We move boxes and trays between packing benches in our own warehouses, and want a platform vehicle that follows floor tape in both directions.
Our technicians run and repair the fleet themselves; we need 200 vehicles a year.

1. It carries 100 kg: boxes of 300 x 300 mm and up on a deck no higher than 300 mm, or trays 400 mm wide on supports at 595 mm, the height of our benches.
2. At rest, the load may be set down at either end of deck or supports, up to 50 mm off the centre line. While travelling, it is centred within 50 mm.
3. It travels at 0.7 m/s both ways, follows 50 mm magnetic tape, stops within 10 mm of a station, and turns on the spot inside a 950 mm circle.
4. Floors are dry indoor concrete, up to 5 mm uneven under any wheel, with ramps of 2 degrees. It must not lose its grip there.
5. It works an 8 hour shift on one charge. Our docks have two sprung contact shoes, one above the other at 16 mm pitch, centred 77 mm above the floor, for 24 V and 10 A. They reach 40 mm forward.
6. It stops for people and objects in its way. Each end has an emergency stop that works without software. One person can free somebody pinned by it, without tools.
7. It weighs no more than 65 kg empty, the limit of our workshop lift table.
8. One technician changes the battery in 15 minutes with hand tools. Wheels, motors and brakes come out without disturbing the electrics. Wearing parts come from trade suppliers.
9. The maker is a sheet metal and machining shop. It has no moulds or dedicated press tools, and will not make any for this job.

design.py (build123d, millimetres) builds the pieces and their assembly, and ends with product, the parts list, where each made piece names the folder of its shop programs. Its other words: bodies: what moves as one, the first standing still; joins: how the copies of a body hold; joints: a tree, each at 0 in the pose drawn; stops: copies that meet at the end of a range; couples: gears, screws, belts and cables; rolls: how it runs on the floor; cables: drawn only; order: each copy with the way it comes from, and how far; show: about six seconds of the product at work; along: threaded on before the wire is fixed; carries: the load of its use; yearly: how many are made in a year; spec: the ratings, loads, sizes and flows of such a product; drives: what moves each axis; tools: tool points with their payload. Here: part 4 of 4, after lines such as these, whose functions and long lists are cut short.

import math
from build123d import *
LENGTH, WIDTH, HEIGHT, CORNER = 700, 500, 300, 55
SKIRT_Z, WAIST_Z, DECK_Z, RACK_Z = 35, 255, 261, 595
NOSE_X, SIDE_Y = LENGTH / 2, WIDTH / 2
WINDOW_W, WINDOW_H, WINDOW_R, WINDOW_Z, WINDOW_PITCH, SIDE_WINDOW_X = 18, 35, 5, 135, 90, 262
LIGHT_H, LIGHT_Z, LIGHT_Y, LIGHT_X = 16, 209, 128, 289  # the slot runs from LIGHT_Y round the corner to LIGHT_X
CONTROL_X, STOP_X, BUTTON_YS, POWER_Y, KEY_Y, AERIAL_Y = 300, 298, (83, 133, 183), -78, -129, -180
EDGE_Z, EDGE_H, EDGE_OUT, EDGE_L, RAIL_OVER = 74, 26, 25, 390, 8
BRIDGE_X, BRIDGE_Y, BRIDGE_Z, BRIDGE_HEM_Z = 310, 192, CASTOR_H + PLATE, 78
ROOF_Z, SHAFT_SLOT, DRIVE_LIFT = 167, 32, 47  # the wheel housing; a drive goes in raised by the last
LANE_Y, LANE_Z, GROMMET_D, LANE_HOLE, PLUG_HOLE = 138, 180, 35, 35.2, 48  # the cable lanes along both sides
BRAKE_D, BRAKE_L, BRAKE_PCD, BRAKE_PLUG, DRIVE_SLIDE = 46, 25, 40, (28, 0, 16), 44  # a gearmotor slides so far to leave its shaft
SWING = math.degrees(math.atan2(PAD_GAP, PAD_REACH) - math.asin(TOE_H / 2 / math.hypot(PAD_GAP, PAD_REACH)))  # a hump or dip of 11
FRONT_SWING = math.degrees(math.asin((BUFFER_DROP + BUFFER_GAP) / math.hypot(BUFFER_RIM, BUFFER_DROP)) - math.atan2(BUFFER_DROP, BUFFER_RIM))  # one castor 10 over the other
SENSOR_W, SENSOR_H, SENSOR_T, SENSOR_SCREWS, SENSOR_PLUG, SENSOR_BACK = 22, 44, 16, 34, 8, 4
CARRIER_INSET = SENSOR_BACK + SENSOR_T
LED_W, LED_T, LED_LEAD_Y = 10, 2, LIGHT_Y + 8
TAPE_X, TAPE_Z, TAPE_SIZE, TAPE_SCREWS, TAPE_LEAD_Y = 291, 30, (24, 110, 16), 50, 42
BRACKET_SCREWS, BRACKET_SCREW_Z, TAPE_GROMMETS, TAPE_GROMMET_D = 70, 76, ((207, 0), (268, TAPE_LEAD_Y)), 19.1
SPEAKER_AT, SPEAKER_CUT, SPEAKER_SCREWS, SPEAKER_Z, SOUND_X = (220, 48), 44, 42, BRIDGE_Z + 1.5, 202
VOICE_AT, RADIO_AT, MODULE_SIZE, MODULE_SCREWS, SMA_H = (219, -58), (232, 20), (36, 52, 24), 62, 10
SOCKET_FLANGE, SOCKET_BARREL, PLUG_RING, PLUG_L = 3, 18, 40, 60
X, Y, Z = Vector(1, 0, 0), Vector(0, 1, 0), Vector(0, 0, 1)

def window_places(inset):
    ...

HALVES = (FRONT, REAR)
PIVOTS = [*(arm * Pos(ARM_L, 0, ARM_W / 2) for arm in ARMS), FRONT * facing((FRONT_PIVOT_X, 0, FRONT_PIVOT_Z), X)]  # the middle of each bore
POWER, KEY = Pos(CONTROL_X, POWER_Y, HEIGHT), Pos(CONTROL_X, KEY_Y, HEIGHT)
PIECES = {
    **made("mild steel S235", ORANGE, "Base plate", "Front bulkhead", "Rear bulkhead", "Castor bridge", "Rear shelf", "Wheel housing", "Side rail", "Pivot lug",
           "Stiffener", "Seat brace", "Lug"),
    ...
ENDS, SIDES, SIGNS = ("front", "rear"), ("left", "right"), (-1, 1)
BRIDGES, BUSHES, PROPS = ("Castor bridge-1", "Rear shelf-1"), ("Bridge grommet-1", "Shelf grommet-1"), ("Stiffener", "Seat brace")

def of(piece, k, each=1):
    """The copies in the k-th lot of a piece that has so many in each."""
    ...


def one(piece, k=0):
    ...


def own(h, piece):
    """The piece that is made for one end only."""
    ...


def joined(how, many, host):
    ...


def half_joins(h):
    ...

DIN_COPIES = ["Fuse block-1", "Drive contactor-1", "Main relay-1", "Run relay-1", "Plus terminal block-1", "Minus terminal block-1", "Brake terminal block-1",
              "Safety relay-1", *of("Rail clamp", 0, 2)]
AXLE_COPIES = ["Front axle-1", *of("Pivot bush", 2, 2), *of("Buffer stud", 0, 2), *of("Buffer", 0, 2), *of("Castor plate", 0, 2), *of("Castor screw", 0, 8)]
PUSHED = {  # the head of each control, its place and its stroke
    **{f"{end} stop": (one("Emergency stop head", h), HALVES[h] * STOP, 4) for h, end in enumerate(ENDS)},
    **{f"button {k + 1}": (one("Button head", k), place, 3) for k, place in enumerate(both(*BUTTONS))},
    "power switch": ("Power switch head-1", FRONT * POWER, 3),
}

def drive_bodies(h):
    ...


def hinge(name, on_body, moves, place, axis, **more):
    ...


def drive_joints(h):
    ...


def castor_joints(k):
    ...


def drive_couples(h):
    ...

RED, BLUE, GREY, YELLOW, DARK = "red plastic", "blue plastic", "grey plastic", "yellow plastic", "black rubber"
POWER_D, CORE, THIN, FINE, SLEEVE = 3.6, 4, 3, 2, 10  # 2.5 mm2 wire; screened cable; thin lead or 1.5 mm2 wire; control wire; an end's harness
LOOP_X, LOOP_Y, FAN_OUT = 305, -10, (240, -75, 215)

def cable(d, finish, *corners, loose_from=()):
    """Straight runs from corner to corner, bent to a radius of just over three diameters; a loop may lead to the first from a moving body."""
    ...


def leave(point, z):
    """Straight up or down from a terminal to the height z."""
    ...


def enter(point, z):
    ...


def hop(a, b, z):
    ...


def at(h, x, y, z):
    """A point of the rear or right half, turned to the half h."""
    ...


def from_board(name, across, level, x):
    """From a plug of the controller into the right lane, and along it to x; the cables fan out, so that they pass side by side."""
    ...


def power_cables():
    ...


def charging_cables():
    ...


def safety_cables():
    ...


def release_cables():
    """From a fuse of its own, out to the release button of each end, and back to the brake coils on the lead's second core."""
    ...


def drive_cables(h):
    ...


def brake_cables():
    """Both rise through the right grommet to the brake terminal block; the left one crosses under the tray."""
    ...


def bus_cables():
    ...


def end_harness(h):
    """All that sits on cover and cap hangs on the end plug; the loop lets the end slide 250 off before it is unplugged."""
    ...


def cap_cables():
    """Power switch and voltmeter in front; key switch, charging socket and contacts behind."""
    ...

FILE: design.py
def sensor_cables(h):
    """To what stays on the frame when an end comes off."""
    s, end, x = SIGNS[h], ENDS[h], NOSE_X - CARRIER_INSET
    sockets = [HALVES[h] * place for place in window_places(CARRIER_INSET + SENSOR_PLUG)]
    first, (u, v), top = sockets[8 * h] * Pos(0, 2.5 * s), (VOICE_AT, RADIO_AT)[h], BRIDGE_Z + MODULE_SIZE[2]
    bush, lead, (high, low) = TAPE_GROMMETS[h], (TAPE_X, TAPE_LEAD_Y), ((64, 64), (86, 60))[h]  # in front the lead passes under the axle lugs
    tape = [at(h, *p, z) for p, z in ((bush, LANE_Z - 20), (bush, high), (lead, low), (lead, TAPE_Z + TAPE_SIZE[2] + 5))]
    speaker = hop(at(0, u, v - 12, top), at(0, *SPEAKER_AT, SPEAKER_Z + 32), 150)
    aerial = [*leave((u, v - 12, top + SMA_H), 200), (u + 25, LANE_Y - 30, 200), (LOOP_X + 8, LANE_Y - 30, 200), *enter((CONTROL_X, AERIAL_Y, HEIGHT - 12), 222)]  # with its own loop
    return [
        cable(CORE, GREY, *from_board(f"{end} sensors", 1, -1, s * SIDE_WINDOW_X), (first * Pos(0, 0, -20)).position, first.position),
        *[cable(THIN, GREY, *[(p * Pos(0, 2.5 * (-1) ** k, -w)).position for p, w in ((a, 0), (a, 12), (b, 12), (b, 0))]) for k, (a, b) in enumerate(zip(sockets, sockets[1:]))],
        cable(THIN, GREY, *from_board(f"{end} near light", 1, 0, s * 245), (s * CONTROL_X, LED_LEAD_Y, LIGHT_Z), (s * x, LED_LEAD_Y, LIGHT_Z)),
        cable(THIN, GREY, *from_board(f"{end} far light", -1, 1, s * 215), (s * 215, LANE_Y - 50, LIGHT_Z), (s * 215, -LED_LEAD_Y, LIGHT_Z), (s * x, -LED_LEAD_Y, LIGHT_Z)),
        cable(CORE, GREY, *from_board(f"{end} tape", 0, -1, s * bush[0]), *tape),
        cable(CORE, GREY, *from_board(("voice", "radio")[h], 0, 0, s * u), *enter(at(h, u, v + 12, top), LANE_Z)),
        cable(THIN, DARK, *(speaker, aerial)[h]),
    ]


# ======== Order of assembly
def put(copies, way=Z, travel=30, **more):
    return {"put": [copies] if isinstance(copies, str) else copies, "from": Vector(way), "travel": travel, **more}


def group(name, first, *steps):
    return {"group": name, "steps": [{"put": [first] if isinstance(first, str) else first}, *steps]}


def frame_steps(h):
    s = SIGNS[h]
    axle_seat = [put(of("Axle lug", 0, 2), -Z, 50), put(of("Bridge cheek", 0, 2), -Z, 30)] * (1 - h)
    return [
        group(f"{ENDS[h]} bulkhead", own(h, "bulkhead"), put(of("Deck nut", h, 4), -Z, 10)),
        put(f"@{ENDS[h]} bulkhead"),
        group(f"{ENDS[h]} bridge", BRIDGES[h], put(of("Module nut", h, 2) + of("Carrier nut", h, 2), -Z, 10), put(of("Bracket nut", h, 2), -X * s, 10), *axle_seat),
        put(f"@{ENDS[h]} bridge", X * s, 170),
        put(of(PROPS[h], 0, 2), X * s, 140),
    ]


def side_steps(h):
    side, out = SIDES[h], Y * SIGNS[h]
    return [
        put(of("Pivot lug", h, 2), Z, 250),
        group(f"{side} housing", one("Wheel housing", h), put(of("Housing nut", h, 2) + of("Driver nut", h, 2), -Z, 10)),
        put(f"@{side} housing", Z, 250),
        group(f"{side} rail", one("Side rail", h), put(of("Rail nut", h, 4), -Z, 10)),
        put(f"@{side} rail", out, 40),
    ]


def underside_steps(h):
    s = SIGNS[h]
    return [
        put(one("Bulkhead grommet", h), X * s, 20),
        put(BUSHES[h], Z, 20),
        group(f"{ENDS[h]} tape sensor", one("Tape sensor", h), put(one("Tape bracket", h)), put(of("Tape sensor screw", h, 2), Z, 15)),
        put(f"@{ENDS[h]} tape sensor", -Z, 80),
        put(of("Bracket screw", h, 2), X * s, 45),
        put(one("Guide bolt", h), -Z, 90),
        put(one("Guide nut", h), Z, 90),
        put(one("Pad washer", 2 * h), Z, 90),
        put(one("Stop pad", 2 * h), Z, 90),
    ]


def castor_steps(h):
    return [*[put([one(piece, k) for piece in ("Castor plate", "Castor fork", "Castor wheel")], -Z, 110) for k in (2 * h, 2 * h + 1)], put(of("Castor screw", h, 8), -Z, 115)]


def drive_steps(h):
    side, out = SIDES[h], Y * SIGNS[h]
    rings = [[one("Bearing inner ring", k), one("Bearing outer ring", k)] for k in (2 * h, 2 * h + 1)]
    return [
        group(f"{side} shaft", one("Wheel shaft", h),
              put(rings[1], -out, 90), put([one("Inner spacer", h), one("Outer spacer", h)], -out, 70), put(rings[0], -out, 70),
              put(one("Shaft circlip", h), -out, 50), put([one("Reducer key", h), one("Wheel key", h)], X * SIGNS[h], 20)),
        group(f"{side} drive", one("Swing arm", h),
              put(one("Pivot bush", 2 * h), -out, 20), put(one("Pivot bush", 2 * h + 1), out, 20),
              put(f"@{side} shaft", out, 90), put(one("Bore circlip", h), out, 55),
              put([one(piece, h) for piece in ("Reducer case", "Reducer output", "Reducer countershaft", "Motor stator", "Motor rotor")], -out, 50),
              put(of("Reducer screw", h, 4), -out, 65),
              put([one(piece, h) for piece in ("Brake body", "Brake plate", "Brake disc")], -out, 45), put(of("Brake screw", h, 3), -out, 45),
              put([one(piece, h) for piece in ("Encoder base", "Encoder housing", "Encoder disc")], -out, 20), put(of("Encoder screw", h, 2), -out, 20)),
        {"put": [f"@{side} drive"], "path": [Z * DRIVE_LIFT, -out * DRIVE_SLIDE, Z * 240]},
        put(one("Pivot pin", h), out, 80),
        put(one("Pin circlip", h), -out, 10),
        put(one("Stop pad", 2 * h + 1), Z, 40),
        put(one("Pad washer", 2 * h + 1), Z, 30),
        put(one("Pad nut", h), Z, 30),
        put(one("Castor beam", h), X, 260),
        put(of("Beam screw", h, 2), Z, 40),
        put([one("Hub", h), one("Tyre", h)], out, 90),  # it is changed this way too, with the side panel off
        put(one("End washer", h), out, 20),
        put(one("Wheel screw", h), out, 40),
    ]


def post_steps(h):
    s, steps = SIGNS[h], []
    for k in (0, 1):  # -Y, then +Y
        post, turned_k = 2 * h + k, k if h else 1 - k
        lot = 2 * h + turned_k
        steps += [
            group(f"post {post + 1}", one("Lower post", post), put(of("Post nut", lot, 2), -Z, 210), put(of("Joining bar", lot, 2), Z, 90),
                  put(one("Upper post", post), Z, 90),
                  put(of("Joining screw", 2 * lot, 4), Y * SIGNS[k], 20), put(of("Joining screw", 2 * lot + 1, 4), X * s, 20)),
            put(f"@post {post + 1}", Y * SIGNS[k], 60),
            {"put": of("Post screw", lot, 2), "path": [-X * s * 20, Y * SIGNS[k] * 40]},
        ]
    return [*steps, put(of("Post foot screw", h, 2), -Z, 30)]


def carrier_steps(h):
    s, places = SIGNS[h], [HALVES[h] * place for place in window_places(0)]
    outs = [Plane(place).z_dir for place in places]
    way_in = ([Z * 50, -X * 120], [Z * 30])[h]  # in front, over the axle
    return [
        {"put": [("Voice module-1", "Radio module-1")[h]], "path": way_in},
        {"put": of("Module screw", h, 2), "path": way_in},
        group(f"{ENDS[h]} sensors", one("Sensor carrier", h),
              *[step for k, out in enumerate(outs) for step in (put(one("Obstacle sensor", 9 * h + k), out, 20), put(of("Sensor screw", 9 * h + k, 2), -out, 12))],
              *[put(one("Light strip", 2 * h + k), outs[1 + 6 * k], 20) for k in (0, 1)]),
        put(f"@{ENDS[h]} sensors", X * s, 120),
        put(of("Carrier screw", h, 2)),
    ]


def lug_steps(lot):
    """Four lugs get their nuts."""
    return [group(f"lug {k + 1}", one("Lug", k), put(one("Lug nut", k), Z, 10)) for k in range(4 * lot, 4 * lot + 4)]


def lugs_in(lot):
    return [put(f"@lug {k + 1}", -Z, 20) for k in range(4 * lot, 4 * lot + 4)]


def cap_steps(h):
    s, name = SIGNS[h], ENDS[h]
    steps = [group(f"{name} cap top", own(h, "cap top"), put(of("Tab nut", h, 2), -Z, 10)), *lug_steps(2 * h + 1)]
    for k in (2 * h, 2 * h + 1):
        steps.append(group(f"ridge {k + 1}", one("Ridge", k), put(one("Ridge strip", k), Y, 200),
                           put(one("Ridge end", 2 * k), -Y * s, 10), put(one("Ridge end", 2 * k + 1), Y * s, 10)))
    fittings = (
        [put(["Power switch body-1", "Power switch head-1"], Z, 45), put("Power switch nut-1", -Z, 45), put(["Voltmeter case-1", "Voltmeter window-1"])],
        [put("Charging socket-1", -Z), put("Charging socket nut-1"), put("Charging socket cap-1"), put("Aerial-1"), put("Aerial nut-1", -Z),
         put(["Key switch body-1", "Key switch head-1"], Z, 45), put("Key switch nut-1", -Z, 45)],
    )
    return [*steps, group(
        f"{name} cap", f"@{name} cap top", put(one("Cap band", h), -Z, 20), put(one("Cap wall", h), -Z, 50), *lugs_in(2 * h + 1),
        put(f"@ridge {2 * h + 1}"), put(f"@ridge {2 * h + 2}"), put(of("Ridge screw", h, 4), -Z, 20),
        *[put([one("Button body", k), one("Button head", k)], Z, 45) for k in range(3 * h, 3 * h + 3)], put(of("Button nut", h, 3), -Z, 45),
        put(one("Stop guard", h)), put([one("Emergency stop body", h), one("Emergency stop head", h)], Z, 50),
        put(one("Emergency stop nut", h), -Z, 20), put(one("Emergency stop contacts", h), -Z, 20), *fittings[h])]


def end_steps(h):
    s, name = SIGNS[h], ENDS[h]
    contacts = [put(["Charging block-1", *of("Charging contact", 0, 2)], -X, 20), put(of("Charging block screw", 0, 4), X, 20)] * h
    return [
        *cap_steps(h),
        *lug_steps(2 * h),
        group(f"{name} end", own(h, "cover"), put(of("Edge nut", h, 5), -X * s, 10), put(one("Cover flange", h)), *lugs_in(2 * h),
              *[put(one("Lens", 2 * h + k), Vector(-s, -s * SIGNS[k]).normalized(), 20) for k in (0, 1)],
              put(one("Edge rail", h), X * s, 10), put(of("Edge screw", h, 5), X * s, 20), put(one("Lead grommet", h), -X * s, 15),
              put(one("Safety edge", h), -Y * s, 410), *contacts,  # its lead is threaded first, and drawn in as it slides home
              put(f"@{name} cap"), put(of("Cap screw", h, 4), -Z, 15)),
        {"put": [one("End plug", h)], "path": [X * s * (PLUG_L + 2), Z * 120]},
        put(f"@{name} end", X * s, 170),
        put(of("Cover screw", h, 4), -Z, 20),
    ]


def panel_steps(h):
    return [put(one("Side panel", h), Y * SIGNS[h], 40), put(of("Panel screw", h, 4), Z, 15), put(of("Skirt screw", h, 4), -Z, 15)]


def rack_steps(h):
    return [
        put(one("Deck tab", h)),
        put(of("Tab washer", h, 2), Z, 15),
        put(of("Tab screw", h, 2), Z, 15),
        group(f"{ENDS[h]} crossbar", one("Crossbar", h), *[put(one("Crossbar nut", 2 * h + k), Y * SIGNS[h] * SIGNS[k], 45) for k in (0, 1)],
              put(of("Gusset", h, 2), -Z, 20), put(of("Crossbar screw", h, 2), -Z, 25)),
        put(of("Gusset nut", h, 2), Z, 90),
        put(f"@{ENDS[h]} crossbar", Z, 100),
        *[put(one("Gusset screw", 2 * h + k), -Y * SIGNS[h] * SIGNS[k], 60) for k in (0, 1)],
        put(of("Post cap", h, 2), Z, 20),
    ]


def socket_steps(h):
    s = SIGNS[h]
    return [put(one("Socket bracket", h), Z, 50), put(of("Socket bracket screw", h, 2), Z, 15), put(one("End socket", h), -X * s, 25), put(one("End socket nut", h), X * s, 25)]


def both_halves(steps):
    return [*steps(0), *steps(1)]


ORDER = [
    {"put": ["Base plate-1"]},
    put(of("Panel nut", 0, 8), Z, 10),
    put(of("Reader nut", 0, 2), -Z, 10),
    *both_halves(frame_steps),
    *both_halves(side_steps),
    put("Loudspeaker-1"),
    put(of("Loudspeaker screw", 0, 4), Z, 40),
    *both_halves(underside_steps),
    put(of("Reader spacer", 0, 2)),
    put("Card reader-1", Z, 240),
    put(of("Reader screw", 0, 2)),
    *both_halves(drive_steps),
    group("front axle", "Front axle-1", put("Pivot bush-5", X, 20), put("Pivot bush-6", -X, 20),
          *[put([one("Buffer stud", k), one("Buffer", k)], -Z, 30) for k in (0, 1)]),
    put("@front axle", Z, 170),
    put("Pivot pin-3", -X, 80),
    put("Pin circlip-3", X, 10),
    *both_halves(castor_steps),
    *both_halves(post_steps),
    *both_halves(carrier_steps),
    group("electrics", "Tray-1", put(of("Tray nut", 0, 10) + of("Standoff", 0, 4), -Z, 15), put(of("Tray grommet", 0, 2), -Z, 20),
          put("Controller board-1"), put(of("Board screw", 0, 4), Z, 15), put("DIN rail-1"), put(of("DIN rail screw", 0, 2), Z, 15),
          *[put(copy, Z, 120) for copy in DIN_COPIES], put(of("Cable duct", 0, 2), Z, 50), *both_halves(socket_steps)),
    put("@electrics", Z, 500),
    put(of("Tray screw", 0, 4), Z, 15),
    *[put(one("Motor driver", h), Y * SIGNS[h], 80) for h in (0, 1)],
    put(of("Driver screw", 0, 4), Z, 40),
    put("Battery-1", Z, 150),
    *[step for h in (0, 1) for step in (group(f"{SIDES[h]} strap", one("Battery strap", h), put(one("Battery pad", h), -Z, 100)), put(f"@{SIDES[h]} strap", Z, 130))],
    put(of("Strap screw", 0, 4), Z, 15),
    *both_halves(panel_steps),
    *both_halves(end_steps),
    group("deck", "Deck-1", put(of("Deck rib", 0, 2), -Z, 20)),
    put("@deck", Z, 380),
    put(of("Deck screw", 0, 8), Z, 15),
    *both_halves(rack_steps),
]

product = {
    "name": "Two-way platform AGV",
    "yearly": 200,
    "pieces": PIECES,
    "bodies": {
        "frame": ["Base plate-1"],
        **drive_bodies(0),
        **drive_bodies(1),
        "front axle": AXLE_COPIES,
        **{f"castor {k + 1} {part}": [one(f"Castor {part}", k)] for k in range(4) for part in ("fork", "wheel")},
        **{name: [head] for name, (head, _, _) in PUSHED.items()},
        "key switch": ["Key switch head-1"],
    },
    "joins": [
        *both_halves(half_joins),
        *joined("press", of("Pivot bush", 2, 2), "Front axle-1"),
        *joined("press", of("Tray nut", 0, 10) + of("Standoff", 0, 4), "Tray-1"),
        *joined("snap", DIN_COPIES, "DIN rail-1"),
        ["Voltmeter case-1", "Front cap top-1", "snap"],
        ["Voltmeter window-1", "Voltmeter case-1", "glue"],  # as bought
        *[[one("Buffer", k), one("Buffer stud", k), "glue"] for k in (0, 1)],  # vulcanised on, as bought
        *joined("press", of("Charging contact", 0, 2), "Charging block-1"),  # as bought
    ],
    "joints": [
        *both_halves(drive_joints),
        hinge("front suspension", "frame", "front axle", PIVOTS[2], X, range=[-FRONT_SWING, FRONT_SWING]),  # the floor rocks it
        *[joint for k in range(4) for joint in castor_joints(k)],
        *[{"name": name, "type": "slide", "on": "frame", "moves": name, "at": place.position, "axis": -Z, "range": [0, stroke]} for name, (_, place, stroke) in PUSHED.items()],
        hinge("key switch", "frame", "key switch", KEY, Z, range=[0, 90]),
    ],
    "stops": [
        *[{"joint": f"{side} suspension", "at": s * SWING, "between": [one("Swing arm", h), one("Stop pad", 2 * h + k)]} for h, side in enumerate(SIDES) for k, s in enumerate(SIGNS)],
        *[{"joint": "front suspension", "at": s * FRONT_SWING, "between": [one("Buffer", k), "Castor bridge-1"]} for k, s in enumerate(SIGNS)],
    ],
    "couples": both_halves(drive_couples),
    "rolls": {
        "along": X,
        "wheels": [*[[f"{side} wheel", one("Tyre", h)] for h, side in enumerate(SIDES)], *[[f"castor {k + 1} wheel", one("Castor wheel", k)] for k in range(4)]],
    },
    # 0.32 N m rated and 0.64 peak at 3000 rpm, through 30 to 1 at 85 %
    "drives": [{"joint": f"{side} wheel", "by": [one("Motor stator", h), one("Motor rotor", h)], "rated": 8, "peak": 16, "speed": 600, "brake": True} for h, side in enumerate(SIDES)],
    "tools": [{"on": "Deck-1", "at": [0, 0, DECK_Z], "payload_kg": 100}],
    "carries": [{"on": ["Deck-1"], "newtons": 1000}, {"on": of("Crossbar", 0, 2), "newtons": 1000}],
    # Rails. Battery, 25.6 V 20 Ah: 30 A fuse, main relay, plus block. The key switch opens its on line, which makes its poles dead.
    # Charging, 10 A: socket or contacts, the contact block's diodes (which keep both dead), 1.5 mm2, 15 A fuse, battery.
    # The controller reads the battery's board, the supply's voltage, the dock's sense lead, and the socket's pilot pin, which the charger's plug grounds.
    # Drive rail, 24 V, 11 A rated and 22 A peak: plus block, one pole of the contactor and 2.5 mm2 for each driver.
    # Control rail, 24 V 2 A: plus block, to safety relay and controller. The controller makes 5 V 2 A and 3.3 V 0.3 A.
    # Motor and encoder: two cables to their own driver, which the controller commands over CAN.
    # Brakes, 24 V 0.8 A: plus block, safety relay, run relay, brake terminal block, coils, minus block; the motors cannot feed them.
    # The safety relay's three contacts drop the contactor, both drivers' safe torque off inputs, and the brakes' supply.
    # It latches open on either emergency stop (two channels each) or either safety edge (an input each); the button beside each stop resets it.
    # The run relay lies behind it in the safe torque off line and the brakes' supply, and does not latch: its coil follows the controller's permit.
    # The permit lasts only while the controller pulses it, and the pilot pin ends it.
    # The controller slows for what it sees within 1200 ahead. Within 400 ahead or 100 beside, or with a sensor silent, it stops and drops the permit;
    # two seconds after the way is clear it pulses again and drives on by itself. A loaded stop from full speed takes 270 at most, and 370 down the steepest slope.
    # Where the sensors are muted, as at the dock, it creeps at 0.05 m/s. The edge switches in 4, relay and brakes take 40 ms (2), and braking 1.5:
    # 7.5 of the 13 that the edge gives before its walls meet.
    # Brake release: a 2 A fuse of its own at the battery's and charger's node, the outer button of either end, brake terminal block, coils.
    # While it is held the vehicle is pushed by hand, whatever relays, controller and main fuse do; with a flat battery the charger feeds it.
    # The button's other contact opens that end's edge loop, so that the drives stay off.
    # Power switch and voltmeter: from the 2 A fuse, back to the main relay's coil, and from the coil to the minus block.
    # Everything on a cover or cap passes through that end's keyed plug, except the aerial, which has its SMA plug.
    # Obstacle sensors (chained), tape sensors, reader, voice and radio: 24 V and RS-485 from the controller's plugs.
    # Each bus plug has a suppressor array beside it, and plugs that fit each other have the same pin-out.
    # Light strips: 5 V and data from the controller. The middle button of each end, message contact and pilot pin: its optocouplers. There is no fan.
    "cables": [*power_cables(), *charging_cables(), *safety_cables(), *release_cables(), *both_halves(drive_cables), *brake_cables(), *bus_cables(),
               *both_halves(end_harness), *cap_cables(), *both_halves(sensor_cables)],
    "order": ORDER,
    "show": [
        {"move": {"power switch": 3}, "light": True, "seconds": 0.5},
        {"move": {"button 1": 3}, "seconds": 0.2},
        {"move": {"button 1": 0}, "seconds": 0.2},
        {"move": {"roll": -700}, "seconds": 2},
        {"move": {"roll": -640, **{f"castor {k + 1} swivel": 180 for k in range(4)}}, "seconds": 0.7},
        {"move": {"roll": 0}, "seconds": 2},
        {"move": {"rear stop": 4}, "seconds": 0.4},
    ],
    # 300 W with both motors at their rating; a shift takes about 60 W on average
    "spec": {"size": [LENGTH + 2 * EDGE_OUT, WIDTH, RACK_Z], "grams": 55400, "volts": 24, "watts": 300, "run_hours": 8},
}
